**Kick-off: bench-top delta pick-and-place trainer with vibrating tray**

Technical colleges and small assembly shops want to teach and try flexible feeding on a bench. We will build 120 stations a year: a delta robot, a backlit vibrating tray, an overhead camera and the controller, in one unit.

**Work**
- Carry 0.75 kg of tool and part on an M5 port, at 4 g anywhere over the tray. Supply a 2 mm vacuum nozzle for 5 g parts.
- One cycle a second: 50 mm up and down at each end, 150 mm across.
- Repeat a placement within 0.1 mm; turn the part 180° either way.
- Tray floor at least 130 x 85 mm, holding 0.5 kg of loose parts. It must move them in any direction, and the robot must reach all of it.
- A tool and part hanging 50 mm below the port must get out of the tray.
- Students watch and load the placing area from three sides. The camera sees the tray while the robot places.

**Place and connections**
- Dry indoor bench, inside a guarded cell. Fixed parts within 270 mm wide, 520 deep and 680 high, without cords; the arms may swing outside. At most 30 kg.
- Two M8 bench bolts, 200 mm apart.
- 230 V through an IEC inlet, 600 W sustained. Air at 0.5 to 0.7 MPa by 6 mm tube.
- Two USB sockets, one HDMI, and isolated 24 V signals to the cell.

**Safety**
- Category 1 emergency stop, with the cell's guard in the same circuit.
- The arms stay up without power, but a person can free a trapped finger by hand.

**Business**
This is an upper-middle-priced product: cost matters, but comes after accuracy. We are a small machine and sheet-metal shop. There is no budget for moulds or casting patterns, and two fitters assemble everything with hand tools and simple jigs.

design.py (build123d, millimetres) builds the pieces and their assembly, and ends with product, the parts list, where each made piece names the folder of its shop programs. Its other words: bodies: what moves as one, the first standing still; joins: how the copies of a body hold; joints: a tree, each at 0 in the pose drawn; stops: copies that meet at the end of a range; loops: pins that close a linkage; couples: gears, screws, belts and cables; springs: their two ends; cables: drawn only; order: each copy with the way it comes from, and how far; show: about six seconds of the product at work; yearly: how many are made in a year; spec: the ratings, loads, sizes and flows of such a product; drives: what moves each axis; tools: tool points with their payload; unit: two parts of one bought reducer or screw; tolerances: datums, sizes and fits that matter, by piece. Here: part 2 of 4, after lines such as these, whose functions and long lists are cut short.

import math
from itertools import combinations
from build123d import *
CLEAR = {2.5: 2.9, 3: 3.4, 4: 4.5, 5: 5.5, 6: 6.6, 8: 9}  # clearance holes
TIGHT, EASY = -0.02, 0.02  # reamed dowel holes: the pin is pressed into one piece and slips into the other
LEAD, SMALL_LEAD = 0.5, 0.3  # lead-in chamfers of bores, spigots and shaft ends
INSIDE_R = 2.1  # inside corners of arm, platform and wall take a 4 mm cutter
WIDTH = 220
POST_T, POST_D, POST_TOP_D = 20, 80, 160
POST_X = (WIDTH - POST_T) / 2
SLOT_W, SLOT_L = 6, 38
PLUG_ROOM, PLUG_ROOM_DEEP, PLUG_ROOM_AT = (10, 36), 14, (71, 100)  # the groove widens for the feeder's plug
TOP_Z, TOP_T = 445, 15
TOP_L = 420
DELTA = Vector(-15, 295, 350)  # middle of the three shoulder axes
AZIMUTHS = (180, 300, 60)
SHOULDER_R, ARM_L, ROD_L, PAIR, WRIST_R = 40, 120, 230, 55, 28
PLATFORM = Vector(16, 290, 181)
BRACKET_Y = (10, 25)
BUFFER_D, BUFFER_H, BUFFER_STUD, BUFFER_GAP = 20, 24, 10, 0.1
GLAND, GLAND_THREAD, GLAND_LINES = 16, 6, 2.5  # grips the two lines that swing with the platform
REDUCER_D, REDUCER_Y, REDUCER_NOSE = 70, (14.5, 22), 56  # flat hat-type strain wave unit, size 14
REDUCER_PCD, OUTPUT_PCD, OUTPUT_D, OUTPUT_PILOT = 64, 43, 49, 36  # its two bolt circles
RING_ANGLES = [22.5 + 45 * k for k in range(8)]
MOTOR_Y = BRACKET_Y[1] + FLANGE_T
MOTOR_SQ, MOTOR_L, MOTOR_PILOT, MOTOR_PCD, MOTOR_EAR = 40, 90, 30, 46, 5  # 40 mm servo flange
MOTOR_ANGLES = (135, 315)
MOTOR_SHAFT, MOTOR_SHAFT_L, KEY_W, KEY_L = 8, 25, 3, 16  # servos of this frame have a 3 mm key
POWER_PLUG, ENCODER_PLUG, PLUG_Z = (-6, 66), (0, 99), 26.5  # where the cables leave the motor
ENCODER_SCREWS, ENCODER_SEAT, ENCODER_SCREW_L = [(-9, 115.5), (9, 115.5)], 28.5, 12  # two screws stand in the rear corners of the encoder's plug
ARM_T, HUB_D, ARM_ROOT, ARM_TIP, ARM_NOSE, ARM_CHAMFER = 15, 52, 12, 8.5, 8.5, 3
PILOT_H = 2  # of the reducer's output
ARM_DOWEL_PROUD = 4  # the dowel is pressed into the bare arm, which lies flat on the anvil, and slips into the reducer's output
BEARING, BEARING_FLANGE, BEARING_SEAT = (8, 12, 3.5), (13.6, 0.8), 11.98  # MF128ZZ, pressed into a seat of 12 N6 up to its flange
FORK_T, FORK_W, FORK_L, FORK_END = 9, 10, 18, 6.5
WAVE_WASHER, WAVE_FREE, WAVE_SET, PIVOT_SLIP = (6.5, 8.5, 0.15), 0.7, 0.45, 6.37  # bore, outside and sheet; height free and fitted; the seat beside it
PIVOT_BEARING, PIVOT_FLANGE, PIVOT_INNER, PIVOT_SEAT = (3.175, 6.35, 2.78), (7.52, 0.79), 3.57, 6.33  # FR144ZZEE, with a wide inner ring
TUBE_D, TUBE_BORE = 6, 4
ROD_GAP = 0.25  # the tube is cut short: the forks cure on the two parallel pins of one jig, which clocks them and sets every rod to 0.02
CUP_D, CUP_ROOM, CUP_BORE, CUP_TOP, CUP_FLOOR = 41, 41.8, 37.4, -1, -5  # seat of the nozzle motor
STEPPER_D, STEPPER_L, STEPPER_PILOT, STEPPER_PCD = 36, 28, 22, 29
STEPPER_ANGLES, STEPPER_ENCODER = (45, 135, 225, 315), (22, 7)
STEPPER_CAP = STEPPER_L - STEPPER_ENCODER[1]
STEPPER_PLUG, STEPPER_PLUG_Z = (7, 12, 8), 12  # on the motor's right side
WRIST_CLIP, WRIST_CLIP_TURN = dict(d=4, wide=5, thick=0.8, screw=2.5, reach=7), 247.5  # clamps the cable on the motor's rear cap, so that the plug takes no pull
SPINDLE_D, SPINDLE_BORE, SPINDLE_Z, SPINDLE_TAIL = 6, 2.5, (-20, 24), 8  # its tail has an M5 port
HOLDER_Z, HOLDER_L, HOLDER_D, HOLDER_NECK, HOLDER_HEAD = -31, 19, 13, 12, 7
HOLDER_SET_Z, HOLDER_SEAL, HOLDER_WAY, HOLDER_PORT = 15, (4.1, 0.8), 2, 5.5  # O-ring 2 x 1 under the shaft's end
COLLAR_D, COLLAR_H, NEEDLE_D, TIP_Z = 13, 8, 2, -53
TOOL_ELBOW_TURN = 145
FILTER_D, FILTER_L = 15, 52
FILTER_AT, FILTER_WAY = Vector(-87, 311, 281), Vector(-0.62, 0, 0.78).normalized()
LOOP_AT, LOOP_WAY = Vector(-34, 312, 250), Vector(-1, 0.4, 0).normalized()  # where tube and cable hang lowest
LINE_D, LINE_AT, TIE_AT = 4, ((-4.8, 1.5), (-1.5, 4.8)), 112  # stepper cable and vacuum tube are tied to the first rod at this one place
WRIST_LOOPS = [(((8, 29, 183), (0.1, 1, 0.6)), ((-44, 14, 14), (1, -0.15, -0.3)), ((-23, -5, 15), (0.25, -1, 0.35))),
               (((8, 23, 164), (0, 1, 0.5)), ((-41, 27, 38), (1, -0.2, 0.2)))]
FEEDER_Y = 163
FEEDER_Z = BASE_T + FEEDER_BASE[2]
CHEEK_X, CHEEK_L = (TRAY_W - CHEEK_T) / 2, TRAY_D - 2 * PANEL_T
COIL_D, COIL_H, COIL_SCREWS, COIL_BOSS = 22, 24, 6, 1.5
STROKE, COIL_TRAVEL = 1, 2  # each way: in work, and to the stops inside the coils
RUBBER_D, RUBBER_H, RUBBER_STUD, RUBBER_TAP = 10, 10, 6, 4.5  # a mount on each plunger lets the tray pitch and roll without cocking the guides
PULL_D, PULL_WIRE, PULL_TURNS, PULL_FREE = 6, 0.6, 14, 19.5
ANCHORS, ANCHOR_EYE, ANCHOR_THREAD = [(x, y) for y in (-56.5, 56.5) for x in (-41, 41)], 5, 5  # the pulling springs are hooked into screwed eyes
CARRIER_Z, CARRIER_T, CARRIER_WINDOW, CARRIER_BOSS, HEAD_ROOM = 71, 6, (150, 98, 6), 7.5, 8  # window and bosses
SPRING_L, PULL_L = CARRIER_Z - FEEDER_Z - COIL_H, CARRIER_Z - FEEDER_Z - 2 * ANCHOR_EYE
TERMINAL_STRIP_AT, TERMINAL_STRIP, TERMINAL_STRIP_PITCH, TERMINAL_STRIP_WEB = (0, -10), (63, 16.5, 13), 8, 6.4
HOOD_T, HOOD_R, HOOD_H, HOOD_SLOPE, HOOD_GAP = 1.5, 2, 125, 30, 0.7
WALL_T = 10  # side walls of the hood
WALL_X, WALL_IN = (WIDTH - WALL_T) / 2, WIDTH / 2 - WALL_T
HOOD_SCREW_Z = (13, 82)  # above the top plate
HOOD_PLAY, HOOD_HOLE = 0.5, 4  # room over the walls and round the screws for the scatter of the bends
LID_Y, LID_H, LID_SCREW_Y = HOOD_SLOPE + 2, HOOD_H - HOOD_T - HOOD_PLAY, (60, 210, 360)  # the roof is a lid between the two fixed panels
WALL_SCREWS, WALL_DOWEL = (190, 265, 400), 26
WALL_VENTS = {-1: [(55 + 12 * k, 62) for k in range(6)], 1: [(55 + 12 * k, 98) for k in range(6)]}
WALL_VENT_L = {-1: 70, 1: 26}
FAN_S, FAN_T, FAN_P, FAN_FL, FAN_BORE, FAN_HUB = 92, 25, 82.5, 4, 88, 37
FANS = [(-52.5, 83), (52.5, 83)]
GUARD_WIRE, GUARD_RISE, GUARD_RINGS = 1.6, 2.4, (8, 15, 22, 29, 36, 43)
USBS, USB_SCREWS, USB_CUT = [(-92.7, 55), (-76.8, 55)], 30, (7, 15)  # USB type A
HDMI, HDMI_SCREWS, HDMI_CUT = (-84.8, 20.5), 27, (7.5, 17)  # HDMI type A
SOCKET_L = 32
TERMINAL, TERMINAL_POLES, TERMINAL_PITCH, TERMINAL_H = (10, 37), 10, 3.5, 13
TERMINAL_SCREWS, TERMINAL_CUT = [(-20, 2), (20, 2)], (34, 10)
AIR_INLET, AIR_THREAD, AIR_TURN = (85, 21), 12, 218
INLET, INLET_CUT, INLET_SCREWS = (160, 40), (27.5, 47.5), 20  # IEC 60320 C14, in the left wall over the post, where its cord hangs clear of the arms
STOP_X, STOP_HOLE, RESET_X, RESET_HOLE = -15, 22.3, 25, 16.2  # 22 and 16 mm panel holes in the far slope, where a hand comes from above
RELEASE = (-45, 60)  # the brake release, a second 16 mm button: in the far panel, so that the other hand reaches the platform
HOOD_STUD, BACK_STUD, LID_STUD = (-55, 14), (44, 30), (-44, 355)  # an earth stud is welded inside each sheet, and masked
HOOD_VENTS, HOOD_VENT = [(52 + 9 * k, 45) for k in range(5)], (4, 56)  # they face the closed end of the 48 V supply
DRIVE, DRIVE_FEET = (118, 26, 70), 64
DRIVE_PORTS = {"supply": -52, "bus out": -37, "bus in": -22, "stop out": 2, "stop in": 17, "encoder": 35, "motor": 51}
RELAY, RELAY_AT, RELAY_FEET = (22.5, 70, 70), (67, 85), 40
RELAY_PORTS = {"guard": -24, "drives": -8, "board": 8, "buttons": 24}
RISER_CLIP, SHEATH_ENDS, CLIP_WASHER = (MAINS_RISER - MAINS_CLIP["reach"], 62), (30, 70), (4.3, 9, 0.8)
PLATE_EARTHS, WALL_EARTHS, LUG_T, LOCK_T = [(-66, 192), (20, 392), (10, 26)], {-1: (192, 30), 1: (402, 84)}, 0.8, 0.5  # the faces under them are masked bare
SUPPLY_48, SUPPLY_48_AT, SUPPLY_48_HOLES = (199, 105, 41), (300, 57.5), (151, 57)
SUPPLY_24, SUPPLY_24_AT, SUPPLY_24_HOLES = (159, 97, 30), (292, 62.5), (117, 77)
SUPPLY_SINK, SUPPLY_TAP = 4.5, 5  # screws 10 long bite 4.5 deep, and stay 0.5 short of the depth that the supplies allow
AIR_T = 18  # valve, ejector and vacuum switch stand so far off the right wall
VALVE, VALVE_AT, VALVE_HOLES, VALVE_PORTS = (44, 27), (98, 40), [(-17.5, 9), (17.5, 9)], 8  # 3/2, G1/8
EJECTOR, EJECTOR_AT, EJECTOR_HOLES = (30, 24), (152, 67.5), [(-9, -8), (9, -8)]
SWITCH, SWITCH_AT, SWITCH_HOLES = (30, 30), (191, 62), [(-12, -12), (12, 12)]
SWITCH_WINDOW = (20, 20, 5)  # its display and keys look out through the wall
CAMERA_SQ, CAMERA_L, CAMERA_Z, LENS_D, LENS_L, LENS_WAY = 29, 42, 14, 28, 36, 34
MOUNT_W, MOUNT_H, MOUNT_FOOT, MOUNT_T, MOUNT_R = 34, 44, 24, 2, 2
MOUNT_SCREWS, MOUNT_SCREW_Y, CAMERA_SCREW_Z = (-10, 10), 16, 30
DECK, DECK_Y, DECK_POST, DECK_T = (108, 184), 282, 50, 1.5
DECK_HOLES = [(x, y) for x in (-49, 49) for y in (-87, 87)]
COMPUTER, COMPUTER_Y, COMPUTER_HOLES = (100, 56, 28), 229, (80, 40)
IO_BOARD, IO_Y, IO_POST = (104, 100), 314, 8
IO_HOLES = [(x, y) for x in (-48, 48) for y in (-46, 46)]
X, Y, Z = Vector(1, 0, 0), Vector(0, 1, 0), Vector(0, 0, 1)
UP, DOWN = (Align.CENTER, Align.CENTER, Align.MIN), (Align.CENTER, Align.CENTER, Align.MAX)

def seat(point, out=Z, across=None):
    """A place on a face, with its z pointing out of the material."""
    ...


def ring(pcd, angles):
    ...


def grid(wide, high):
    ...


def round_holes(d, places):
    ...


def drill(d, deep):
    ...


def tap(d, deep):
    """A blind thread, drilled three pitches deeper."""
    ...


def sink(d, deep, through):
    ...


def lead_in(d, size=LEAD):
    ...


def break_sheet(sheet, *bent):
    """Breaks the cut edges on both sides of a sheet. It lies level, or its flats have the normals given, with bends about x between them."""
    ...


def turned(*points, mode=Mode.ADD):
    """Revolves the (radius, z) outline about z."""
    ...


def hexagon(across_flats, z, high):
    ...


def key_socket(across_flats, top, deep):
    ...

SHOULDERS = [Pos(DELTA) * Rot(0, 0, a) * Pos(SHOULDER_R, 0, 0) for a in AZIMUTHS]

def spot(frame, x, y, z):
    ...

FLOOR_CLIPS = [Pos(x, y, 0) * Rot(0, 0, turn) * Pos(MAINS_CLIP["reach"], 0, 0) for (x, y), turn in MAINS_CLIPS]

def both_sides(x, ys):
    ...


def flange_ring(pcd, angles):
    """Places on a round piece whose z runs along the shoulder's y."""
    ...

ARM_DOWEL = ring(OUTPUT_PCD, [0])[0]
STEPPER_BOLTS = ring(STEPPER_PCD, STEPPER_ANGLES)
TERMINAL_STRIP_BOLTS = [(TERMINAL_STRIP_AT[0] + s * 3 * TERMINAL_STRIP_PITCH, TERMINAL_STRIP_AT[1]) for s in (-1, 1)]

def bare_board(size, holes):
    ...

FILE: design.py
def make_io_board():
    return bare_board(IO_BOARD, IO_HOLES)


# ================================================================ hood; z = 0 is the top plate's upper face
def hood_face(inside, bottom):
    """The (y, z) of a line that runs up the near panel and its slope, so far inside."""
    return [(inside, bottom), (inside, HOOD_H - HOOD_SLOPE - inside * math.tan(math.pi / 8)), (HOOD_SLOPE + inside / math.sqrt(2), HOOD_H - inside / math.sqrt(2))]


def hood_panel():
    """Its face is on y = 0."""
    outer, inner = hood_face(0, HOOD_GAP), hood_face(HOOD_T, HOOD_GAP)
    with BuildPart() as panel:
        with BuildSketch(Plane.YZ) as section:
            Polygon(*inner, *outer[::-1], align=None)
            fillet(section.vertices().sort_by_distance((*outer[1], 0))[0], HOOD_R + HOOD_T)
            fillet(section.vertices().sort_by_distance((*inner[1], 0))[0], HOOD_R)
        extrude(amount=WIDTH / 2, both=True)
    return panel.part


def pair(at, apart):
    return [(at[0], at[1] + s * apart / 2) for s in (-1, 1)]


HOOD_SCREWS = both_sides(WALL_X, HOOD_SCREW_Z)
SOCKET_SCREWS = [p for at in USBS for p in pair(at, USB_SCREWS)] + pair(HDMI, HDMI_SCREWS)
HEADER_SCREWS = [(TERMINAL[0] + x, TERMINAL[1] + z) for x, z in TERMINAL_SCREWS]
INLET_BOLTS = [(INLET[0] + s * INLET_SCREWS, INLET[1]) for s in (-1, 1)]
LID_SCREWS = both_sides(WALL_X, LID_SCREW_Y)
SLOPE = Plane((0, HOOD_SLOPE / 2, HOOD_H - HOOD_SLOPE / 2), X, Z - Y)
FAN_SCREWS = [(x + u, y + v) for x, y in FANS for u, v in grid(FAN_P, FAN_P)]


def hood_front_holes():
    with BuildSketch() as holes:
        round_holes(HOOD_HOLE, HOOD_SCREWS)
        round_holes(CLEAR[3], SOCKET_SCREWS)
        round_holes(CLEAR[2.5], HEADER_SCREWS)
        round_holes(AIR_THREAD + 0.4, [AIR_INLET])
        for size, places in ((USB_CUT, USBS), (HDMI_CUT, [HDMI]), (TERMINAL_CUT, [TERMINAL])):
            with Locations(*places):
                RectangleRounded(*size, 0.8)
    return holes.sketch


def hood_back_holes():
    with BuildSketch() as holes:
        round_holes(HOOD_HOLE, HOOD_SCREWS)
        round_holes(RESET_HOLE, [RELEASE])
        with Locations(*HOOD_VENTS):
            SlotOverall(HOOD_VENT[1], HOOD_VENT[0], rotation=90)
    return holes.sketch


def button_holes():
    with BuildSketch() as holes:
        round_holes(STOP_HOLE, [(STOP_X, 0)])
        round_holes(RESET_HOLE, [(RESET_X, 0)])
    return holes.sketch


def make_hood():
    """The fixed connector panel."""
    with BuildPart() as hood:
        add(hood_panel())
        extrude(Plane.XZ * hood_front_holes(), HOOD_T, Y, mode=Mode.SUBTRACT)
        break_sheet(hood, Y, SLOPE.z_dir)
    return hood.part


def make_hood_back():
    with BuildPart() as hood:
        add(hood_panel())
        extrude(Plane.XZ * hood_back_holes(), HOOD_T, Y, mode=Mode.SUBTRACT)
        extrude(SLOPE * button_holes(), 2 * HOOD_T, both=True, mode=Mode.SUBTRACT)
        break_sheet(hood, Y, SLOPE.z_dir)
    return hood.part


def make_lid():
    with BuildPart() as lid:
        with BuildSketch():
            with Locations((0, TOP_L / 2)):
                RectangleRounded(WIDTH, TOP_L - 2 * LID_Y, 1)
            for d, places in ((FAN_BORE, FANS), (CLEAR[4], FAN_SCREWS), (HOOD_HOLE, LID_SCREWS)):
                with Locations(*places):
                    Circle(d / 2, mode=Mode.SUBTRACT)
        extrude(amount=HOOD_T)
        break_sheet(lid)
    return lid.part


SUPPLY_SCREWS = {-1: (4, [(SUPPLY_48_AT[0] + y, SUPPLY_48_AT[1] + z) for y, z in grid(*SUPPLY_48_HOLES)]),
                 1: (3, [(SUPPLY_24_AT[0] + y, SUPPLY_24_AT[1] + z) for y, z in grid(*SUPPLY_24_HOLES)])}
AIR_BOLTS = [(y + u, z + v) for (y, z), holes in ((VALVE_AT, VALVE_HOLES), (EJECTOR_AT, EJECTOR_HOLES), (SWITCH_AT, SWITCH_HOLES)) for u, v in holes]


def hood_wall(side):
    d, places = SUPPLY_SCREWS[side]
    eave = hood_face(HOOD_T, 0)[1][1] - HOOD_PLAY
    half = [(HOOD_T, 0), (HOOD_T, eave), (HOOD_T + LID_H - eave, LID_H)]
    with BuildPart() as wall:
        with BuildSketch(Plane.YZ) as outline:
            Polygon(*[(TOP_L - y, z) for y, z in half], *half[::-1], align=None)
            fillet([v for v in outline.vertices() if v.Y > 1], HOOD_R)
        extrude(amount=WALL_T / 2, both=True)
        with BuildSketch(Plane.YZ):
            with Locations(*WALL_VENTS[side]):
                SlotOverall(WALL_VENT_L[side], SLOT_W, rotation=90)
        extrude(amount=WALL_T, both=True, mode=Mode.SUBTRACT)
        with Locations(*[seat((side * WALL_T / 2, y, z), side * X) for y, z in places]):
            sink(d, SUPPLY_SINK, WALL_T)
        with Locations(seat((WALL_T / 2, *WALL_EARTHS[side]), X)):
            drill(4, WALL_T)
        with Locations(*[seat((0, y, 0), -Z) for y in WALL_SCREWS]):
            tap(4, 12)
        with Locations(seat((0, WALL_DOWEL, 0), -Z)):
            drill(4 + EASY, 10)
        with Locations(*[seat((0, y, z), out) for y, out in ((HOOD_T, -Y), (TOP_L - HOOD_T, Y)) for z in HOOD_SCREW_Z], *[(0, y, LID_H) for y in LID_SCREW_Y]):
            tap(3, 8)
    return wall.part


def make_left_wall():
    with BuildPart() as wall:
        add(hood_wall(-1))
        with Locations(*[seat((WALL_T / 2, y, z), X) for y, z in INLET_BOLTS]):
            drill(3, WALL_T)
        with BuildSketch(Plane.YZ):
            with Locations(INLET):
                RectangleRounded(*INLET_CUT, INSIDE_R)
        extrude(amount=WALL_T, both=True, mode=Mode.SUBTRACT)
    return wall.part


def make_right_wall():
    with BuildPart() as wall:
        add(hood_wall(1))
        with Locations(*[seat((-WALL_T / 2, y, z), -X) for y, z in AIR_BOLTS]):
            drill(3, WALL_T)
        with Locations(seat((-WALL_T / 2, *RISER_CLIP), -X)):
            drill(4, WALL_T)
        with BuildSketch(Plane.YZ):
            with Locations(SWITCH_AT):
                RectangleRounded(*SWITCH_WINDOW)
        extrude(amount=WALL_T, both=True, mode=Mode.SUBTRACT)
    return wall.part


COMPUTER_SCREWS = [(x, COMPUTER_Y + y) for x, y in grid(*COMPUTER_HOLES)]
IO_POSTS = [(x, IO_Y + y) for x, y in IO_HOLES]


def make_deck():
    with BuildPart() as deck:
        with BuildSketch():
            RectangleRounded(*DECK, 3)
            with Locations(*DECK_HOLES, *[(x, y - DECK_Y) for x, y in COMPUTER_SCREWS + IO_POSTS]):
                Circle(CLEAR[3] / 2, mode=Mode.SUBTRACT)
        extrude(amount=DECK_T)
    return deck.part


def make_camera_mount():
    with BuildPart() as mount:
        with BuildSketch(Plane.YZ) as section:
            Polygon((0, 0), (MOUNT_FOOT, 0), (MOUNT_FOOT, MOUNT_T), (MOUNT_T, MOUNT_T), (MOUNT_T, MOUNT_H), (0, MOUNT_H), align=None)
            fillet(section.vertices().sort_by_distance((0, 0, 0))[0], MOUNT_R + MOUNT_T)
            fillet(section.vertices().sort_by_distance((MOUNT_T, MOUNT_T, 0))[0], MOUNT_R)
        extrude(amount=MOUNT_W / 2, both=True)
        with Locations(*[(x, MOUNT_SCREW_Y, MOUNT_T) for x in MOUNT_SCREWS]):
            drill(CLEAR[4], MOUNT_T)
        with Locations(*[seat((x, MOUNT_T, CAMERA_SCREW_Z), Y) for x in MOUNT_SCREWS]):
            drill(CLEAR[3], MOUNT_T)
    return mount.part


# ================================================================ standard parts
CAP_HEADS = {2: (3.8, 1.5), 3: (5.5, 2.5), 4: (7, 3), 5: (8.5, 4), 6: (10, 5), 8: (13, 6)}  # ISO 4762: head, key
BUTTON_HEADS = {2.5: (4.7, 1.4, 1.5), 3: (5.7, 1.65, 2)}  # ISO 7380: head, height, key
NUTS = {3: (5.5, 2.4), 4: (7, 3.2), 6: (10, 5.2)}  # ISO 4032


def shank(d, length):
    turned((0, 0), (0, -length), (0.38 * d, -length), (d / 2, 0.12 * d - length), (d / 2, 0))


def make_cap_screw(d, length):
    head, key = CAP_HEADS[d]
    with BuildPart() as screw:
        shank(d, length)
        turned((0, 0), (head / 2, 0), (head / 2, 0.9 * d), (head / 2 - 0.1 * d, d), (0, d))
        key_socket(key, d, 0.55 * d)
    return screw.part


def make_button_screw(d, length):
    head, high, key = BUTTON_HEADS[d]
    with BuildPart() as screw:
        shank(d, length)
        turned((0, 0), (head / 2, 0), (head / 2, 0.2 * high), (0.42 * head, 0.6 * high), (0.24 * head, high), (0, high))
        key_socket(key, high, 0.6 * high)
    return screw.part


def make_low_screw(length):
    """M2, with an ultra-low head."""
    with BuildPart() as screw:
        shank(2, length)
        turned((0, 0), (2, 0), (2, 0.35), (1.85, 0.5), (0, 0.5))
        key_socket(1.3, 0.5, 1)
    return screw.part


def make_pan_screw(length):
    """ISO 7045 M3."""
    with BuildPart() as screw:
        shank(3, length)
        turned((0, 0), (2.8, 0), (2.8, 1.1), (2.4, 1.8), (1.6, 2.4), (0, 2.4))
        with Locations((0, 0, 2.4)):
            Box(3, 0.7, 1.4, align=DOWN, mode=Mode.SUBTRACT)
            Box(0.7, 3, 1.4, align=DOWN, mode=Mode.SUBTRACT)
    return screw.part


def make_sunk_screw(length):
    """ISO 10642 M3."""
    with BuildPart() as screw:
        shank(3, length)
        turned((0, 0), (3.35, 0), (1.5, -1.86), (0, -1.86))
        key_socket(2, 0, 1.1)
    return screw.part


def make_set_screw(d, length):
    with BuildPart() as screw:
        shank(d, length)
        key_socket(d / 2, 0, d / 2)
    return screw.part


def make_nut(d, across, high):
    with BuildPart() as nut:
        hexagon(across, 0, high)
        Cylinder(d / 2, high, align=UP, mode=Mode.SUBTRACT)
    return nut.part


def make_lock_nut():
    """ISO 10511 M4."""
    with BuildPart() as nut:
        add(make_nut(4, *NUTS[4]))
        turned((2, 3.2), (3.3, 3.2), (2.8, 5), (2, 5))
    return nut.part


def make_dowel(d, length):
    with BuildPart() as dowel:
        Cylinder(d / 2, length, align=UP)
        chamfer(dowel.edges().filter_by(GeomType.CIRCLE), d / 10)
    return dowel.part


STUD_FLANGE = (5.5, 1)


def make_stud(d, length):
    """ISO 13918 PT; z = 0 is the sheet that it is welded to."""
    flange, thick = STUD_FLANGE
    with BuildPart() as stud:
        turned((0, 0), (flange / 2, 0), (flange / 2, thick), (d / 2, thick), (d / 2, length - 0.12 * d), (0.38 * d, length), (0, length))
    return stud.part


def make_ring(bore, outside, length):
    """A washer, a spacer or a ring nut."""
    with BuildPart() as washer:
        Cylinder(outside / 2, length, align=UP)
        Cylinder(bore / 2, length, align=UP, mode=Mode.SUBTRACT)
    return washer.part


def make_wave_washer():
    """Three waves, at their free height; z = 0 is the middle."""
    bore, outside, sheet = WAVE_WASHER
    wave = lambda d: Edge.make_spline([(x, y, (WAVE_FREE - sheet) / 2 * math.cos(3 * math.atan2(y, x)) - sheet / 2) for x, y in ring(d, range(0, 360, 10))], periodic=True)
    with BuildPart() as washer:
        extrude(Face.make_surface_from_curves(wave(bore), wave(outside)), sheet, Z)
    return washer.part


def make_o_ring(bore, cord):
    with BuildPart() as seal:
        Torus((bore + cord) / 2, cord / 2)
    return seal.part


def make_standoff(length, d=3):
    """Male and female."""
    with BuildPart() as standoff:
        hexagon(NUTS[d][0], 0, length)
        shank(d, 2 * d)
        with Locations((0, 0, length)):
            drill(d, 2 * d)
    return standoff.part


def make_buffer():
    with BuildPart() as buffer:
        Cylinder(BUFFER_D / 2, BUFFER_H - BUFFER_D / 2, align=UP)
        with Locations((0, 0, BUFFER_H - BUFFER_D / 2)):
            Sphere(BUFFER_D / 2, arc_size1=0, align=UP)
        shank(6, BUFFER_STUD)
    return buffer.part


def make_grommet():
    with BuildPart() as grommet:
        turned((4, 2), (7.2, 2), (8, 1.2), (8, 0), (6, 0), (6, -1.5), (8, -1.5), (8, -2.7), (7.2, -3.5), (4, -3.5))
    return grommet.part


def make_earth_lug():
    with BuildPart() as lug:
        Cylinder(4, LUG_T, align=UP)
        Box(8, 3.5, LUG_T, align=(Align.MIN, Align.CENTER, Align.MIN))
        with Locations(seat((6, 0, 2), X)):
            Cylinder(2, 8, align=UP)
        Cylinder(2.15, LUG_T, align=UP, mode=Mode.SUBTRACT)
    return lug.part


def make_p_clip(d, wide, thick, screw, reach):
    """Closed. Its screw stands at the origin, and the cable runs along y, so far toward -x."""
    axis = d / 2 + thick
    with BuildPart() as clip:
        with BuildSketch(Plane.XZ):
            with Locations((-reach, 0)):
                Rectangle(reach + wide / 2, 2 * thick, align=Align.MIN)
            with Locations((-reach, axis)):
                Circle(axis)
                Circle(d / 2, mode=Mode.SUBTRACT)
        extrude(amount=wide / 2, both=True)
        fillet(clip.edges().filter_by(Axis.Z).group_by(Axis.X)[-1], 0.4 * wide)
        with Locations((0, 0, 2 * thick)):
            drill(CLEAR[screw], 2 * thick)
    return clip.part


def bundle(circles, grow):
    """What a band encloses that is drawn tight round circles (x, y, d)."""
    with BuildSketch() as section:
        for x, y, d in circles:
            with Locations((x, y)):
                Circle(d / 2 + grow)
        for (x, y, d), (u, v, e) in combinations(circles, 2):
            way, lean = math.atan2(v - y, u - x), math.acos((d - e) / 2 / math.dist((x, y), (u, v)))
            corners = ((x, y, d / 2 + grow, way - lean), (u, v, e / 2 + grow, way - lean), (u, v, e / 2 + grow, way + lean), (x, y, d / 2 + grow, way + lean))
            Polygon(*[(a + r * math.cos(turn), b + r * math.sin(turn)) for a, b, r, turn in corners], align=None)
    return section.sketch


def make_cable_tie(circles, head):
    """Its head lies in the direction given, on the last of the circles."""
    x, y, d = circles[-1]
    with BuildPart() as tie:
        extrude(bundle(circles, 0.9), 1.25, both=True)
        with Locations(seat(Vector(x, y) + head * (d / 2 + 0.2), head, Z)):
            Box(4, 4, 3, align=UP)
        extrude(bundle(circles, 0), 3, both=True, mode=Mode.SUBTRACT)
    return tie.part


# ================================================================ bought units of the delta; z runs along the shoulder's y
def make_servo_case():
    """z = 0 is the mounting face; the plugs stand on the side -y, which is up."""
    half, band = MOTOR_SQ / 2, 46
    with BuildPart() as case:
        Box(MOTOR_SQ, MOTOR_SQ, MOTOR_L, align=UP)
        chamfer(case.edges().filter_by(Axis.Z), 2)
        chamfer(case.edges().group_by(Axis.Z)[-1], 0.8)
        Cylinder(MOTOR_PILOT / 2 - 0.01, 2.5, align=DOWN)
        for x, y in flange_ring(MOTOR_PCD, MOTOR_ANGLES):
            with BuildSketch(Plane.XY.offset(MOTOR_EAR)):
                with Locations((x * 1.3, y * 1.3)):
                    RectangleRounded(18.2, 18.2, 4.2)
            extrude(amount=MOTOR_L, mode=Mode.SUBTRACT)
            with Locations((x, y, MOTOR_EAR)):
                drill(CLEAR[4], MOTOR_EAR)
        with BuildSketch(*[Plane.XY.offset(z) for z in (MOTOR_EAR + 6, band, band + 7)]):  # seams of flange, stator, brake and encoder cover
            Rectangle(MOTOR_SQ + 1, MOTOR_SQ + 1)
            Rectangle(MOTOR_SQ - 0.8, MOTOR_SQ - 0.8, mode=Mode.SUBTRACT)
        extrude(amount=0.5, mode=Mode.SUBTRACT)
        with Locations((0, 0, MOTOR_L)):
            drill(34, 0.4)
        for (x, y), wide, long in ((POWER_PLUG, 15, 12), (ENCODER_PLUG, 23, 14)):
            with BuildSketch(Plane.XY.offset(y - MOTOR_Y + 5)):
                with Locations((x, -half - 4)):
                    RectangleRounded(wide, 16, 3.5)
            extrude(amount=long)
            with Locations((x, -PLUG_Z, y - MOTOR_Y)):
                Cylinder(5, 5, align=UP)
        with Locations(*[seat((x, -ENCODER_SEAT, y - MOTOR_Y), -Y) for x, y in ENCODER_SCREWS]):
            drill(2, ENCODER_SCREW_L + 1)
            Box(6, 6, 4, align=UP, mode=Mode.SUBTRACT)
        with Locations(seat((0, 0, -2.5), -Z)):
            drill(12.2, 16)
    return case.part


SHAFT_TIP = MOTOR_Y - MOTOR_SHAFT_L
KEY_Y = SHAFT_TIP + 3 + KEY_L / 2


def make_servo_shaft():
    r = MOTOR_SHAFT / 2 - 0.005
    with BuildPart() as shaft:
        turned((0, 13), (6, 13), (6, -3), (r, -3), (r, LEAD - MOTOR_SHAFT_L), (r - LEAD, -MOTOR_SHAFT_L), (0, -MOTOR_SHAFT_L))
        with BuildSketch(Plane.YZ.offset(MOTOR_SHAFT / 2 - 1.8)):
            with Locations((0, KEY_Y - MOTOR_Y)):
                SlotOverall(KEY_L, KEY_W, rotation=90)
        extrude(amount=KEY_W, mode=Mode.SUBTRACT)
        with Locations(seat((0, 0, -MOTOR_SHAFT_L), -Z)):
            drill(3, 7)
    return shaft.part


def make_key():
    with BuildPart() as key:
        with BuildSketch():
            SlotOverall(KEY_L, KEY_W)
        extrude(amount=KEY_W)
    return key.part


def make_reducer_housing():
    """Outer ring of the crossed roller bearing, lip seal and hat-shaped flexspline."""
    (near, far), out, nose, bore = REDUCER_Y, REDUCER_D / 2 - 0.01, REDUCER_NOSE / 2, OUTPUT_D / 2 + 0.05
    with BuildPart() as housing:
        turned((bore, BRACKET_Y[0]), (nose, BRACKET_Y[0]), (nose, near), (out - LEAD, near), (out, near + LEAD), (out, far), (25, far), (25, far - 0.6),
               (17.3, far - 0.6), (17.3, 11), (17.8, 11), (17.8, far - 1.1), (bore, far - 1.1))
        with Locations(*[(x, y, far) for x, y in flange_ring(REDUCER_PCD, RING_ANGLES)]):
            drill(3.5, far - near)
    return housing.part


def make_reducer_output():
    """Circular spline and inner ring of the crossed roller bearing."""
    face, back, out, pilot = ARM_T / 2, REDUCER_Y[1] - 1.5, OUTPUT_D / 2, OUTPUT_PILOT / 2 - 0.01
    with BuildPart() as output:
        turned((15, face - PILOT_H), (pilot - SMALL_LEAD, face - PILOT_H), (pilot, face - PILOT_H + SMALL_LEAD), (pilot, face), (out, face), (out, back), (18.6, back), (18.6, 16.5), (17.9, 16.5), (17.9, 10), (15, 10))
        with Locations(*[seat((x, y, face), -Z) for x, y in flange_ring(OUTPUT_PCD, RING_ANGLES)]):
            drill(3, 6)
        with Locations(seat((*ARM_DOWEL, face), -Z)):
            drill(3 + EASY, ARM_DOWEL_PROUD + 1)
    return output.part


def make_wave_generator():
    """Hub, Oldham coupling and cam: the cam centres itself in the flexspline, and the three fits from motor to reducer leave 0.03 of offset at most."""
    bore, top = MOTOR_SHAFT / 2, MOTOR_Y - 3
    with BuildPart() as cam:
        turned((bore, SHAFT_TIP - 0.2), (7, SHAFT_TIP - 0.2), (7, 11.5), (17.2, 11.5), (17.2, 16.5), (11, 16.5), (11, 21), (7, 21), (7, top), (bore, top))
        Box(bore + 1.4, KEY_W + 0.02, top, align=(Align.MIN, Align.CENTER, Align.MIN), mode=Mode.SUBTRACT)
    return cam.part


def make_bearing_outer():
    """z = 0 is the face under the flange."""
    (_, outside, wide), (flange, thick) = BEARING, BEARING_FLANGE
    with BuildPart() as outer:
        turned((5.3, thick), (flange / 2, thick), (flange / 2, 0), (outside / 2, 0), (outside / 2, thick - wide + 0.2), (outside / 2 - 0.2, thick - wide), (5.3, thick - wide))
    return outer.part


def make_bearing_inner():
    (bore, _, wide), thick = BEARING, BEARING_FLANGE[1]
    with BuildPart() as inner:
        turned((bore / 2, thick), (5.25, thick), (5.25, thick - wide), (bore / 2, thick - wide))
    return inner.part


def make_pivot_outer():
    """z = 0 is the face under the flange."""
    (_, outside, wide), (flange, thick) = PIVOT_BEARING, PIVOT_FLANGE
    with BuildPart() as outer:
        turned((2.25, thick), (flange / 2, thick), (flange / 2, 0), (outside / 2, 0), (outside / 2, thick - wide + 0.1), (outside / 2 - 0.1, thick - wide), (2.25, thick - wide))
    return outer.part

def make_pivot_inner():
    return make_ring(PIVOT_BEARING[0], 4.4, PIVOT_INNER)


TUBE_L = ROD_L - 2 * (FORK_L + ROD_GAP)


def make_rod():
    return make_ring(TUBE_BORE, TUBE_D, TUBE_L)


CAP_THREADS = ring(STEPPER_PCD, (WRIST_CLIP_TURN, WRIST_CLIP_TURN - 180))


def make_stepper_case():
    r, encoder, cover = STEPPER_D / 2, STEPPER_ENCODER[0], STEPPER_CAP
    with BuildPart() as case:
        turned((0, 0), (r, 0), (r, cover - 1), (r - 1, cover), (encoder / 2, cover), (encoder / 2, STEPPER_L - 1.5), (encoder / 2 - 1.5, STEPPER_L), (0, STEPPER_L))
        Cylinder(STEPPER_PILOT / 2 - 0.01, 2, align=DOWN)
        with BuildSketch(Plane.XY.offset(5), Plane.XY.offset(cover - 4)):  # seams of the end caps
            Circle(r + 1)
            Circle(r - 0.4, mode=Mode.SUBTRACT)
        extrude(amount=0.5, mode=Mode.SUBTRACT)
        with Locations(*[(x, y, cover) for x, y in CAP_THREADS]):
            drill(2.5, 5.5)
        with Locations(*[seat((x, y, 0), -Z) for x, y in STEPPER_BOLTS]):
            drill(2.5, 4)
        with Locations(*[(x, y, cover) for x, y in STEPPER_BOLTS]):  # heads of its tie screws
            Cylinder(1.9, 1, align=UP)
        Cylinder(SPINDLE_D / 2 + 0.05, 3 * STEPPER_L, mode=Mode.SUBTRACT)
        with Locations((0, 0, STEPPER_L)):
            drill(SPINDLE_TAIL + 0.1, 5)
        with Locations((0, 0, 3)):
            Cylinder(9.1, STEPPER_L - 6, align=UP, mode=Mode.SUBTRACT)
    return case.part


def make_stepper_plug():
    """Socket and latched plug, mated; the cable leaves toward -y."""
    deep, long, high = STEPPER_PLUG
    with BuildPart() as plug:
        Box(STEPPER_D / 2 + deep, long, high, align=(Align.MIN, Align.CENTER, Align.CENTER))
        chamfer(plug.edges().group_by(Axis.X)[-1], LEAD)
        with Locations((STEPPER_D / 2 + deep, -long / 4, 0)):  # latch
            Box(1.6, long / 3, high / 3)
        Cylinder(STEPPER_D / 2, high, mode=Mode.SUBTRACT)
    return plug.part


SPINDLE_FLAT = SPINDLE_D / 2 - 0.5


def make_stepper_shaft():
    (low, high), r, bore = SPINDLE_Z, SPINDLE_D / 2 - 0.01, SPINDLE_BORE / 2
    a, b, tail = CUP_FLOOR + 3.05, CUP_FLOOR + STEPPER_L - 3.05, SPINDLE_TAIL / 2
    with BuildPart() as shaft:
        turned((bore, low), (r - 0.2, low), (r, low + 0.2), (r, a), (9, a), (9, b), (tail, b), (tail, high), (bore, high))
        with Locations((0, 0, high)):
            drill(5, 5)
        with Locations((0, SPINDLE_FLAT, HOLDER_Z + HOLDER_SET_Z)):
            Box(SPINDLE_D, 1, 5, align=(Align.CENTER, Align.MIN, Align.CENTER), mode=Mode.SUBTRACT)
    return shaft.part


def make_nozzle_collar():
    r = COLLAR_D / 2
    with BuildPart() as collar:
        turned((0.75, 4), (2.1, 4), (2.5, 3.6), (2.5, 0), (r, 0), (r, -3), (r - 1.2, -6), (3, -COLLAR_H), (NEEDLE_D / 2, -COLLAR_H), (NEEDLE_D / 2, -2), (0.75, -2))
    return collar.part


def make_nozzle_tip():
    tip, r = TIP_Z - HOLDER_Z, NEEDLE_D / 2
    with BuildPart() as needle:
        turned((0.6, -2), (r, -2), (r, tip + 2.5), (1.6, tip + 0.5), (1.6, tip), (1.2, tip), (0.6, tip + 1.5))
    return needle.part


def make_elbow_stud(thread, length, across, high, bore):
    with BuildPart() as stud:
        hexagon(across, 0, high)
        shank(thread, length)
        Cylinder(bore / 2 + 1, high + 4, align=UP)
        Cylinder(bore / 2, 80, mode=Mode.SUBTRACT)
    return stud.part


def make_elbow_body(tube, body, high, axis, reach, bore, play=0):
    """With its release collar; the tube goes in from +x."""
    with BuildPart() as elbow:
        with Locations((0, 0, high + 0.1)):
            Cylinder(body / 2 - 0.6, axis - high - 0.1, align=UP)
        with Locations(seat((0, 0, axis), X)):
            Sphere(body / 2 - 0.55)
            Cylinder(body / 2 - 0.6, reach - 6, align=UP)
        for x, d, long in ((body / 2, body, reach - 2.5 - body / 2), (reach - 2.5, tube + 2, 1.2), (reach - 1.3, body - 1, 1.3)):
            with Locations(seat((x, 0, axis), X)):
                Cylinder(d / 2, long, align=UP)
        with Locations((0, 0, high)):
            Cylinder(bore / 2 + 1 + play, 4 + play, align=UP, mode=Mode.SUBTRACT)
            Cylinder(bore / 2, axis - high + bore / 2 + 0.2, align=UP, mode=Mode.SUBTRACT)
        with Locations(seat((reach, 0, axis), X)):
            drill(tube + 0.2, reach - 4)
            drill(bore - 0.3, reach)
    return elbow.part


TOOL_ELBOW = dict(tube=4, body=10.5, high=8, axis=18.5, reach=18.5, bore=2.5, play=0.04)  # turns on its own ball bearing and rotary seal, with 6 N mm of drag
AIR_ELBOW = dict(tube=6, body=12.4, high=5, axis=15, reach=21, bore=4.2)
AIR_STUD_L = 18


PUSH_IN = 11


def make_vacuum_filter():
    r, end, bore = FILTER_D / 2, FILTER_L / 2, LINE_D / 2 + 0.1
    half = [(r - 0.7, 13), (r, 13), (r, 17), (5, 19), (5, end - 2.5), (3, end - 2.5), (3, end - 1.2), (4.5, end - 1.2), (4.5, end), (bore, end), (bore, end - PUSH_IN), (1.25, end - PUSH_IN)]
    with BuildPart() as bowl:
        turned(*[(x, -z) for x, z in half[::-1]], *half)
    return bowl.part


# ================================================================ bought units of the feeder
def make_coil_case():
    with BuildPart() as case:
        Cylinder(COIL_D / 2, COIL_H, align=UP)
        Cylinder(5.3, COIL_H + COIL_BOSS, align=UP)  # centres the spring
        with Locations((0, 0, 9 - COIL_TRAVEL)):
            Cylinder(8.1, 10 + 2 * COIL_TRAVEL, align=UP, mode=Mode.SUBTRACT)
            Cylinder(3.03, COIL_H, align=UP, mode=Mode.SUBTRACT)
        with Locations(*[seat((s * COIL_SCREWS, 0, 0), -Z) for s in (-1, 1)]):
            drill(3, 5.5)
    return case.part


PLUNGER_TOP = COIL_H + SPRING_L - RUBBER_H


def make_coil_plunger():
    with BuildPart() as plunger:
        turned((0, 9), (8, 9), (8, 19), (3, 19), (3, PLUNGER_TOP - 3), (RUBBER_D / 2, PLUNGER_TOP - 3), (RUBBER_D / 2, PLUNGER_TOP), (0, PLUNGER_TOP))
        with Locations((0, 0, PLUNGER_TOP)):
            drill(3, RUBBER_STUD + 1)
    return plunger.part


def make_coil_mount():
    """The stud and its rubber, which also centres the spring's upper end."""
    with BuildPart() as mount:
        Cylinder(RUBBER_D / 2, RUBBER_H - 1, align=UP)
        shank(3, RUBBER_STUD)
        with Locations((0, 0, RUBBER_H)):
            drill(5, RUBBER_TAP + 0.5)
    return mount.part


def make_mount_plate():
    """The tapped plate on the rubber's other end; z = 0 is its face."""
    with BuildPart() as plate:
        Cylinder(RUBBER_D / 2, 1, align=DOWN)
        Cylinder(2.5, RUBBER_TAP + 0.5, align=DOWN)
        drill(3, RUBBER_TAP)
    return plate.part


def make_spring_anchor():
    """A screw with a flat eye, in which a spring's hook hangs."""
    eye = ANCHOR_EYE + PULL_WIRE / 2 - 0.95
    with BuildPart() as anchor:
        shank(3, ANCHOR_THREAD)
        hexagon(NUTS[3][0], 0, 2)
        with BuildSketch(Plane.YZ):
            Rectangle(4.4, eye, align=(Align.CENTER, Align.MIN))
            with Locations((0, eye)):
                Circle(2.2)
                Circle(1, mode=Mode.SUBTRACT)
        extrude(amount=0.5, both=True)
    return anchor.part


FEEDER_PLUG = (13, 8.5, 26)


def make_feeder_plug():
    """Plug and socket, mated."""
    wide, thick, long = FEEDER_PLUG
    with BuildPart() as plug:
        Box(wide, thick, long / 2 + 2, align=UP)
        Box(wide - 1.5, thick - 1.5, long / 2 - 2, align=DOWN)
        with Locations((0, thick / 2, 0)):  # latch
            Box(4, 1, 12)
    return plug.part


TERMINAL_STRIP_POLES = [(k - 3.5) * TERMINAL_STRIP_PITCH for k in range(8)]


def make_terminal_strip():
    high = TERMINAL_STRIP[2]
    with BuildPart() as strip:
        Box(*TERMINAL_STRIP, align=UP)
        with Locations(*[(x - TERMINAL_STRIP_AT[0], 0, high) for x, _ in TERMINAL_STRIP_BOLTS]):
            drill(2.7, high)
            drill(5.4, high - TERMINAL_STRIP_WEB)
        with Locations(*[(x, s * 4.2, high) for x in TERMINAL_STRIP_POLES for s in (-1, 1)]):
            drill(4, 3)
    return strip.part


# ================================================================ bought units of the hood
def make_fan_frame():
    bore, wall = FAN_BORE / 2, FAN_S / 2 + 1.8
    with BuildPart() as frame:
        turned((bore, 0), (wall, 0), (wall, FAN_T - 10), (wall + 4, FAN_T - FAN_FL), (wall + 4, FAN_T), (bore, FAN_T))
        Box(FAN_S, FAN_S, FAN_T, align=UP, mode=Mode.INTERSECT)
        with BuildSketch(Plane.XY, Plane.XY.offset(FAN_T - FAN_FL)):
            RectangleRounded(FAN_S, FAN_S, 4)
            Circle(bore, mode=Mode.SUBTRACT)
        extrude(amount=FAN_FL)
        Cylinder(FAN_HUB / 2, 3, align=UP)
        Box(FAN_BORE + 1, 4, 3, align=UP)
        Box(4, FAN_BORE + 1, 3, align=UP)
        Cylinder(4, 12, align=UP)
        with Locations(*[(x, y, FAN_T) for x, y in grid(FAN_P, FAN_P)]):
            drill(4.3, FAN_T)
    return frame.part


def make_fan_rotor():
    low, high, tip = 3.4, FAN_T - 0.5, FAN_BORE / 2 - 1.2
    with BuildPart() as blade:
        for r, lean in ((FAN_HUB / 2 - 2.5, 55), (tip + 2, 32)):
            c, s = math.cos(math.radians(lean)), math.sin(math.radians(lean))
            with BuildSketch(Plane((r, 0, (low + high) / 2), (0, c, s), (1, 0, 0))):
                Rectangle(18 / s, 1.2)
        loft()
        Cylinder(tip, FAN_T, align=UP, mode=Mode.INTERSECT)
    with BuildPart() as rotor:
        turned((4.02, low), (FAN_HUB / 2, low), (FAN_HUB / 2, high - 1), (FAN_HUB / 2 - 1, high), (0, high), (0, 12.02), (4.02, 12.02))
        with PolarLocations(0, 7):
            add(blade.part)
    return rotor.part


def make_fan_guard():
    r, reach = GUARD_WIRE / 2, FAN_P / math.sqrt(2)
    with BuildPart() as leg:
        with BuildLine(Plane.XZ) as way:
            FilletPolyline((GUARD_RINGS[0] - 1.5, GUARD_RISE), (GUARD_RINGS[-1] + 2.5, GUARD_RISE), (GUARD_RINGS[-1] + 7, r), (reach - 3, r), radius=2)
        with BuildSketch(Plane(way.line @ 0, x_dir=Y, z_dir=X)):
            Circle(r - 0.05)
        sweep()
        with Locations((reach, 0, 0)):
            Cylinder(3.8, GUARD_WIRE, align=UP)
            Cylinder(2.2, GUARD_WIRE, align=UP, mode=Mode.SUBTRACT)
    with BuildPart() as guard:
        with PolarLocations(0, 4, start_angle=45):
            add(leg.part)
        with Locations((0, 0, GUARD_RISE + 1.2)):
            for radius in GUARD_RINGS:
                Torus(radius, r)
    return guard.part


def make_panel_socket(screws, mouth):
    """z = 0 lies against the panel's inside; the screws lie along y."""
    with BuildPart() as socket:
        with BuildSketch():
            SlotOverall(screws + 9, 11, rotation=90)
        extrude(amount=-7)
        with BuildSketch():
            RectangleRounded(11, 20, 2)
        extrude(amount=-SOCKET_L)
        Box(mouth[0] - 0.6, mouth[1] - 0.8, 9, align=DOWN, mode=Mode.SUBTRACT)
        with Locations((0.6, 0, -9)):
            Box(1.6, 11, 9.5, align=UP)  # the contacts' tongue
        with Locations(*pair((0, 0), screws)):
            drill(3, 6)
    return socket.part


def make_socket_shell(mouth, bevel=0):
    wide, high = mouth[0] / 2 - 0.3, mouth[1] / 2 - 0.4
    with BuildPart() as shell:
        with BuildSketch(Plane.XY.offset(-9)) as section:
            Rectangle(2 * wide, 2 * high)
            chamfer(section.vertices().group_by(Axis.X)[-1], bevel or 0.4)
            offset(amount=-0.6, kind=Kind.INTERSECTION, mode=Mode.SUBTRACT)
        extrude(amount=9 + HOOD_T)
    return shell.part


POLES = [((k - (TERMINAL_POLES - 1) / 2) * TERMINAL_PITCH) for k in range(TERMINAL_POLES)]
PLUG_FACE, HEADER_L = HOOD_T + 12, 14


def make_terminal_header():
    with BuildPart() as header:
        Box(47, 14, 6, align=DOWN)
        Box(36, 12, HEADER_L, align=DOWN)
        Box(TERMINAL_CUT[0] - 1, TERMINAL_CUT[1] - 1, 7, align=DOWN, mode=Mode.SUBTRACT)
        with Locations(*TERMINAL_SCREWS):
            drill(2.5, 5.5)
    return header.part


def make_terminal_plug():
    with BuildPart() as plug:
        with Locations((0, 0, -7)):
            Box(TERMINAL_CUT[0] - 1, TERMINAL_CUT[1] - 0.96, 10, align=UP)
        with Locations((0, 0, PLUG_FACE)):
            Box(TERMINAL_POLES * TERMINAL_PITCH, TERMINAL_H, PLUG_FACE - HOOD_T - 0.2, align=DOWN)
            with Locations(*[(x, s * 1.9) for x in POLES for s in (-1, 1)]):
                drill(2.7, 6)
            with Locations((0, -4.9), (0, 4.9)):
                Box(TERMINAL_POLES * TERMINAL_PITCH - 0.8, 2.2, 2, align=DOWN, mode=Mode.SUBTRACT)
    return plug.part


def make_terminal_levers():
    with BuildPart() as levers:
        Box(TERMINAL_POLES * TERMINAL_PITCH - 0.8, 2.2, 1, align=UP)
        with Locations(*[(x, 0) for x in POLES]):
            Box(2.7, 2.2, 2.4, align=UP)
    return levers.part


INLET_FLANGE, INLET_DEEP, INLET_TAB = 3, 46, 8
INLET_TABS = {"live": (-7, 6), "neutral": (7, 15), "earth": (0, -15)}  # the receptacles on them are insulated


def make_mains_inlet():
    with BuildPart() as inlet:
        with BuildSketch():
            RectangleRounded(31, 51.5, 2)
            SlotOverall(50, 10)
        extrude(amount=INLET_FLANGE)
        with BuildSketch():
            RectangleRounded(INLET_CUT[0] - 0.4, INLET_CUT[1] - 0.4, 2.3)
        extrude(amount=-INLET_DEEP)
        with Locations(*[(x, y, -INLET_DEEP) for x, y in INLET_TABS.values()]):
            Box(4, 7, INLET_TAB, align=DOWN)
        with BuildSketch(Plane.XY.offset(INLET_FLANGE)):
            with Locations((0, -13.5)):
                Polygon((-12.3, -8.3), (12.3, -8.3), (12.3, 3.3), (7.3, 8.3), (-7.3, 8.3), (-12.3, 3.3), align=None)
        extrude(amount=-16.5, mode=Mode.SUBTRACT)
        with Locations((-7, -15.5, -14), (7, -15.5, -14), (0, -11.5, -14)):
            Box(2, 4, 15.5, align=UP)
        with Locations((0, 0.3, INLET_FLANGE)):  # fuse drawer
            Box(23, 7, 0.8, align=UP)
        with Locations((0, 14, INLET_FLANGE)):
            Box(19.2, 13, 4, align=DOWN, mode=Mode.SUBTRACT)
        with Locations((-INLET_SCREWS, 0, INLET_FLANGE), (INLET_SCREWS, 0, INLET_FLANGE)):
            drill(CLEAR[3], INLET_FLANGE)
            lead_in(CLEAR[3], 1.66)
    return inlet.part


def make_mains_rocker():
    with BuildPart() as rocker:
        with BuildSketch(Plane.XZ):
            Polygon((-9.5, 0), (9.5, 0), (9.5, 4.5), (0, 5), (-9.5, 7.5), align=None)
        extrude(amount=6.4, both=True)
    return rocker.part


STOP_DEEP = 47


def make_stop_body():
    with BuildPart() as body:
        turned((0, -13), (11, -13), (11, 0), (14.75, 0), (14.75, 10), (13.75, 11), (9, 11), (9, 5), (0, 5))
    return body.part


def make_stop_head():
    with BuildPart() as head:
        turned((0, 10), (8.98, 10), (8.98, 20), (15, 22), (15, 34), (12, 37.5), (6, 39), (0, 39))
    return head.part


def make_stop_nut():
    return make_ring(22, 29, 6)


def make_stop_contacts():
    with BuildPart() as contacts:
        with Locations((0, 0, -13)):
            Box(38, 24, STOP_DEEP - 13, align=DOWN)
        with Locations((0, 0, -STOP_DEEP)):
            with GridLocations(28, 10, 2, 2):
                Cylinder(3.2, 3, align=UP, mode=Mode.SUBTRACT)
    return contacts.part


RESET_DEEP = 33


def make_push_button():
    with BuildPart() as button:
        turned((0, 2.3), (6, 2.3), (6, 2), (8.2, 2), (9, 1.2), (9, 0), (8, 0), (8, -15), (7, -15), (7, 7 - RESET_DEEP), (0, 7 - RESET_DEEP))
        with Locations((0, 0, -RESET_DEEP)):  # its plug
            Box(11, 5, 7, align=UP)
    return button.part


# ================================================================ bought units under the hood
FOOT_T = 3


def footed_box(size, feet, along):
    """A case on two screwed ears."""
    Box(*size, align=UP)
    ears = (2 * feet + 10, min(size[1], 20)) if along == X else (min(size[0], 20), 2 * feet + 10)
    Box(*ears, FOOT_T, align=UP)
    with Locations(*[along * s * feet + Z * FOOT_T for s in (-1, 1)]):
        drill(CLEAR[4], FOOT_T)


PORT_H = 8


def make_servo_drive():
    long, wide, high = DRIVE
    with BuildPart() as drive:
        footed_box(DRIVE, DRIVE_FEET, X)
        with Locations((0, -wide / 2, 12)):
            with GridLocations(10, 0, 10, 1):
                Box(6, 8, high - 20, align=UP, mode=Mode.SUBTRACT)
        with Locations(*[(x, 0, high) for x in DRIVE_PORTS.values()]):
            Box(14, 12, PORT_H, align=UP)
    return drive.part


def make_safety_relay():
    with BuildPart() as relay:
        footed_box(RELAY, RELAY_FEET, Y)
        with Locations(*[(0, y, RELAY[2]) for y in RELAY_PORTS.values()]):
            Box(20, 11, PORT_H, align=UP)
    return relay.part


def supply_terminal(size, k):
    """The mouth of an enclosed supply's kth screw terminal."""
    return size[0] / 2 - 2, (k + 0.5) * 9.5 + 3 - size[1] / 2, size[2] - 17


SUPPLY_POLES = {48: ("plus 1", "plus 2", "minus 1", "minus 2", "earth", "neutral", "live"), 24: ("live", "neutral", "earth", "minus 1", "minus 2", "plus 1", "plus 2")}


def make_supply(size, holes, thread):
    """Its seven terminals lie under a clip-on cover."""
    (long, wide, high), strip = size, 7 * 9.5 + 1.5
    with BuildPart() as supply:
        with Locations((-8.5, 0, 0)):
            Box(long - 17, wide, high, align=UP)
        Box(long, wide, 1.5, align=UP)
        with Locations((long / 2 - 9.5, 2.25 + (strip - wide) / 2, 0)):
            Box(15, strip, high - 9, align=UP)
        with Locations(*[seat(supply_terminal(size, k), X) for k in range(7)]):
            Box(4, 7, 1, align=DOWN, mode=Mode.SUBTRACT)
        with Locations((-8.5, 0, high)):
            with GridLocations(12, 42, int(long / 15), 2):
                Box(5, 34, 1, align=DOWN, mode=Mode.SUBTRACT)
        with Locations(*[seat((x, y, 0), -Z) for x, y in grid(*holes)]):
            drill(thread, SUPPLY_TAP)
    return supply.part


# Each lead has an angled plug: its x, the way in y that its cable leaves, and its width.
COMPUTER_PORTS = {"bus": (-41, -1, 16), "usb 1": (-22, -1, 16), "camera": (-3, -1, 16), "hdmi": (17, -1, 21), "usb 2": (37, -1, 16), "link": (2, 1, 16), "supply": (36, 1, 10)}
ANGLED_PLUG, ANGLED_LEAD = (22, 18), 13  # length and height; the cable's height


def make_computer():
    long, wide, high = COMPUTER
    with BuildPart() as computer:
        Box(long, wide, high, align=UP)
        for x, way, plug in COMPUTER_PORTS.values():
            with Locations((x, way * (ANGLED_PLUG[0] / 2 + 1), high)):
                Box(plug, *ANGLED_PLUG, align=UP)
        with Locations((-long / 2, 0, 4), (long / 2, 0, 4)):  # cooling ribs
            with GridLocations(0, 7, 1, 7):
                Box(8, 4, high, align=UP, mode=Mode.SUBTRACT)
        with Locations(*[seat((x, y, 0), -Z) for x, y in grid(*COMPUTER_HOLES)]):
            drill(3, 6)
    return computer.part


def make_camera():
    """z = 0 is the face of the C-mount."""
    with BuildPart() as camera:
        Box(CAMERA_SQ, CAMERA_SQ, CAMERA_L, align=UP)
        with Locations((0, 0, CAMERA_L)):
            Box(14, 8, PORT_H, align=UP)
        with Locations(seat((0, 0, 0), -Z)):
            drill(25.4, 5)
        with Locations(*[seat((x, CAMERA_SQ / 2, CAMERA_SCREW_Z - CAMERA_Z), Y) for x in MOUNT_SCREWS]):
            drill(3, 5)
    return camera.part


def make_lens():
    r = LENS_D / 2
    with BuildPart() as lens:
        turned((0, 4), (12.7, 4), (12.7, 0), (r, 0), (r, -12), (r - 1, -12), (r - 1, -16), (r, -16), (r, -LENS_L), (r - 2, -LENS_L), (r - 4, 3 - LENS_L), (0, 3 - LENS_L))
    return lens.part


AIR_PORT, G18 = 19, (9.728, 0.907)  # a push-in port's mouth from the middle; thread G1/8
VALVE_ELBOW = dict(tube=6, body=12.8, high=5, axis=14, reach=21, bore=4.2)
VALVE_PLUG, EJECTOR_TOP = (55, 38.5), 18
VALVE_MOUTHS = {"supply": (-VALVE_PORTS, -1), "exhaust": (VALVE_PORTS, -1), "outlet": (0, 1)}


def valve_mouth(name):
    x, side = VALVE_MOUTHS[name]
    return seat((x, side * VALVE[1] / 2, AIR_T / 2), side * Y, -side * X)


def air_unit(size, holes):
    """Lies on z = 0, with a push-in port at each end of x."""
    Box(*size, AIR_T, align=UP)
    with Locations(seat((0, 0, AIR_T / 2), X)):
        Cylinder(5, 2 * AIR_PORT)
    with Locations(*[(-u, v, AIR_T) for u, v in holes]):
        drill(CLEAR[3], AIR_T)


def make_valve():
    with BuildPart() as valve:
        Box(*VALVE, AIR_T, align=UP)
        with Locations((20.5, 0)):  # end cover, pilot and coil
            Box(95, 26, AIR_T, align=UP)
        with Locations((VALVE_PLUG[0], 0)):
            Box(16, VALVE_PLUG[1], 16, align=(Align.CENTER, Align.MIN, Align.MIN))
        with Locations(*[valve_mouth(name) for name in VALVE_MOUTHS]):
            drill(G18[0], 8)
        with Locations(*[(x, y, AIR_T) for x, y in VALVE_HOLES]):
            drill(3.3, AIR_T)
    return valve.part


def make_silencer():
    with BuildPart() as silencer:
        hexagon(13, 0, 4)
        shank(G18[0], 6)
    return silencer.part


def make_ejector():
    with BuildPart() as ejector:
        air_unit(EJECTOR, EJECTOR_HOLES)
        with Locations(seat((0, 0, AIR_T / 2), Y)):  # vacuum port; the far end is the silencer
            Cylinder(4.5, EJECTOR_TOP, align=UP)
    return ejector.part


def make_vacuum_switch():
    """Its display and keys are on z = 0, its lead on the other face."""
    with BuildPart() as switch:
        air_unit(SWITCH, [(-v, u) for u, v in SWITCH_HOLES])
        with Locations((4, 0)):
            Box(7, 15, 0.5, align=DOWN)
        with Locations((-4, -5), (-4, 0), (-4, 5)):
            Cylinder(1.8, 1.5, align=DOWN)
    return switch.part


def make_gland():
    with BuildPart() as gland:
        shank(GLAND, GLAND_THREAD)
        hexagon(19, 0, 5)
        Cylinder(8, 9, align=UP)
        hexagon(19, 9, 7)
        turned((0, 16), (9, 16), (7, 20), (0, 20))
        with Locations((-GLAND_LINES, 0, 20), (GLAND_LINES, 0, 20)):
            drill(LINE_D, 28)
    return gland.part


def outward(k):
    return Vector(math.cos(math.radians(AZIMUTHS[k])), math.sin(math.radians(AZIMUTHS[k])), 0)


def arm_angle(k, platform=PLATFORM):
    """Degrees below level at which arm k holds the platform."""
    reach = platform + outward(k) * (WRIST_R - SHOULDER_R) - DELTA
    out, down = reach.dot(outward(k)), -reach.Z
    return math.degrees(math.atan2(down, out) - math.acos((reach.length**2 + ARM_L**2 - ROD_L**2) / (2 * ARM_L * math.hypot(out, down))))


THREE, FOUR, SIDES = range(3), range(4), (1, -1)
ANGLES = [arm_angle(k) for k in THREE]
ALONG = [Z.cross(outward(k)) for k in THREE]
ARMS = [SHOULDERS[k] * Rot(0, ANGLES[k], 0) for k in THREE]
AXIAL = Rot(-90, 0, 0)
ELBOWS = [spot(ARMS[k], ARM_L, 0, 0) for k in THREE]
WRISTS = [PLATFORM + outward(k) * WRIST_R for k in THREE]
RODS = [(WRISTS[k] - ELBOWS[k]).normalized() for k in THREE]
PINS = [RODS[k].cross(ALONG[k]).normalized() for k in THREE]
SHAFTS = [seat(at, ALONG[k], PINS[k]) for k in THREE for at in (ELBOWS[k], WRISTS[k])]
SHAFT_ENDS = [shaft * Rot(turn, 0, 0) for shaft in SHAFTS for turn in (0, 180)]
FORKS = [seat(at + ALONG[k] * s * PAIR / 2, RODS[k] * way, PINS[k]) for k in THREE for s in SIDES for at, way in ((ELBOWS[k], 1), (WRISTS[k], -1))]
EARS = [fork * seat((0, 0, 0), s * X) for fork in FORKS for s in SIDES]
HEAD = Pos(PLATFORM)
TOOL_ELBOW_AT = HEAD * Pos(0, 0, SPINDLE_Z[1]) * Rot(0, 0, TOOL_ELBOW_TURN)
WRIST_CLIP_AT = HEAD * Pos(*CAP_THREADS[0], CUP_FLOOR + STEPPER_CAP) * Rot(0, 0, WRIST_CLIP_TURN - 180)
FEEDER = Pos(0, FEEDER_Y, FEEDER_Z)
TRAY = Pos(0, FEEDER_Y, 0)
TOP = Pos(0, 0, TOP_Z)
BACK = TOP * Pos(0, TOP_L, 0) * Rot(0, 0, 180)
LID = TOP * Pos(0, 0, LID_H)
RIGHT = Pos(POST_X, 0, 0)
SIDEWAYS = Plane.YZ.location
PANELS = [FEEDER * seat((0, s * CHEEK_L / 2, 0), s * Y, -s * X) for s in (-1, 1)]
FILTER = seat(FILTER_AT, FILTER_WAY, Y)


def front(x, z, y=0):
    """On the hood's near wall, y behind its outside."""
    return seat((x, y, TOP_Z + z), -Y, X)


def back(x, z, y=0):
    return BACK * seat((x, y, z), -Y, X)


def on_slope(x, deep=0):
    return BACK * SLOPE.location * Pos(x, 0, -deep)


def on_wall(side, y, z):
    """On the inside of a hood wall, with x along the product's y."""
    return seat((side * WALL_IN, y, TOP_Z + z), -side * X, Y)


def on_right(y, z):
    """On the inside of the right wall, with y up."""
    return seat((WALL_IN, y, TOP_Z + z), -X, -Y)


def under(x, y, z):
    return seat((x, y, z), -Z)


SUPPLY_48_ON, SUPPLY_24_ON = on_wall(-1, *SUPPLY_48_AT) * Rot(0, 0, 180), on_wall(1, *SUPPLY_24_AT)
INLET_ON = TOP * seat((-WIDTH / 2, *INLET), -X, -Y)
CLIPS = [*[TOP * at for at in FLOOR_CLIPS], on_right(*RISER_CLIP)]
ANCHOR_ENDS = [*[FEEDER * Pos(x, y, 0) for x, y in ANCHORS], *[TRAY * under(x, y, CARRIER_Z) for x, y in ANCHORS]]
PLUG_AT = Pos(POST_X + (PLUG_ROOM_DEEP - POST_T) / 2, *PLUG_ROOM_AT)
CAMERA = TOP * Pos(0, FEEDER_Y, CAMERA_Z)
AIR_ELBOW_AT = front(*AIR_INLET) * Rot(0, 0, AIR_TURN)
VALVE_ON, SWITCH_ON = on_right(*VALVE_AT), on_right(*SWITCH_AT) * Rot(0, 0, 90)
VALVE_ELBOWS = [VALVE_ON * valve_mouth(name) for name in ("supply", "outlet")]

# Each earth point has a toothed washer on bare metal and one or two ring terminals, turned so many degrees; on a stud each has its own nut.
STUDS = [front(*HOOD_STUD, HOOD_T) * Rot(180, 0, 0), back(*BACK_STUD, HOOD_T) * Rot(180, 0, 0), LID * Pos(*LID_STUD, 0) * Rot(180, 0, 0)]
EARTH_POINTS = [*[TOP * Pos(x, y, 0) for x, y in PLATE_EARTHS], *[seat((s * WALL_IN, y, TOP_Z + z), -s * X, -Z) for s, (y, z) in WALL_EARTHS.items()], *[at * Pos(0, 0, STUD_FLANGE[1]) for at in STUDS]]
LUG_TURNS = [(-90, 180), (0, 180), (180,), (0, 180), (0, 90), (0,), (180, -90), (-90,)]
SCREWED = len(EARTH_POINTS) - len(STUDS)
LUGS = [[at * Pos(0, 0, LOCK_T + n * (LUG_T + NUTS[4][1] * (k >= SCREWED))) * Rot(0, 0, turn) for n, turn in enumerate(turns)] for k, (at, turns) in enumerate(zip(EARTH_POINTS, LUG_TURNS))]
ROD_BUNDLE = [(0, 0, TUBE_D), *[(x, y, LINE_D) for x, y in LINE_AT]]
FILTER_BUNDLE = [(0, -(FILTER_D + LINE_D) / 2, LINE_D), (0, 0, FILTER_D - 1.4)]
LOOP_BUNDLE = [(0, s * (LINE_D / 2 + 0.1), LINE_D) for s in (-1, 1)]
LOOP = seat(LOOP_AT, LOOP_WAY, LOOP_WAY.cross(Z))
BELLY, BELLY_WAY = map(Vector, WRIST_LOOPS[0][0])
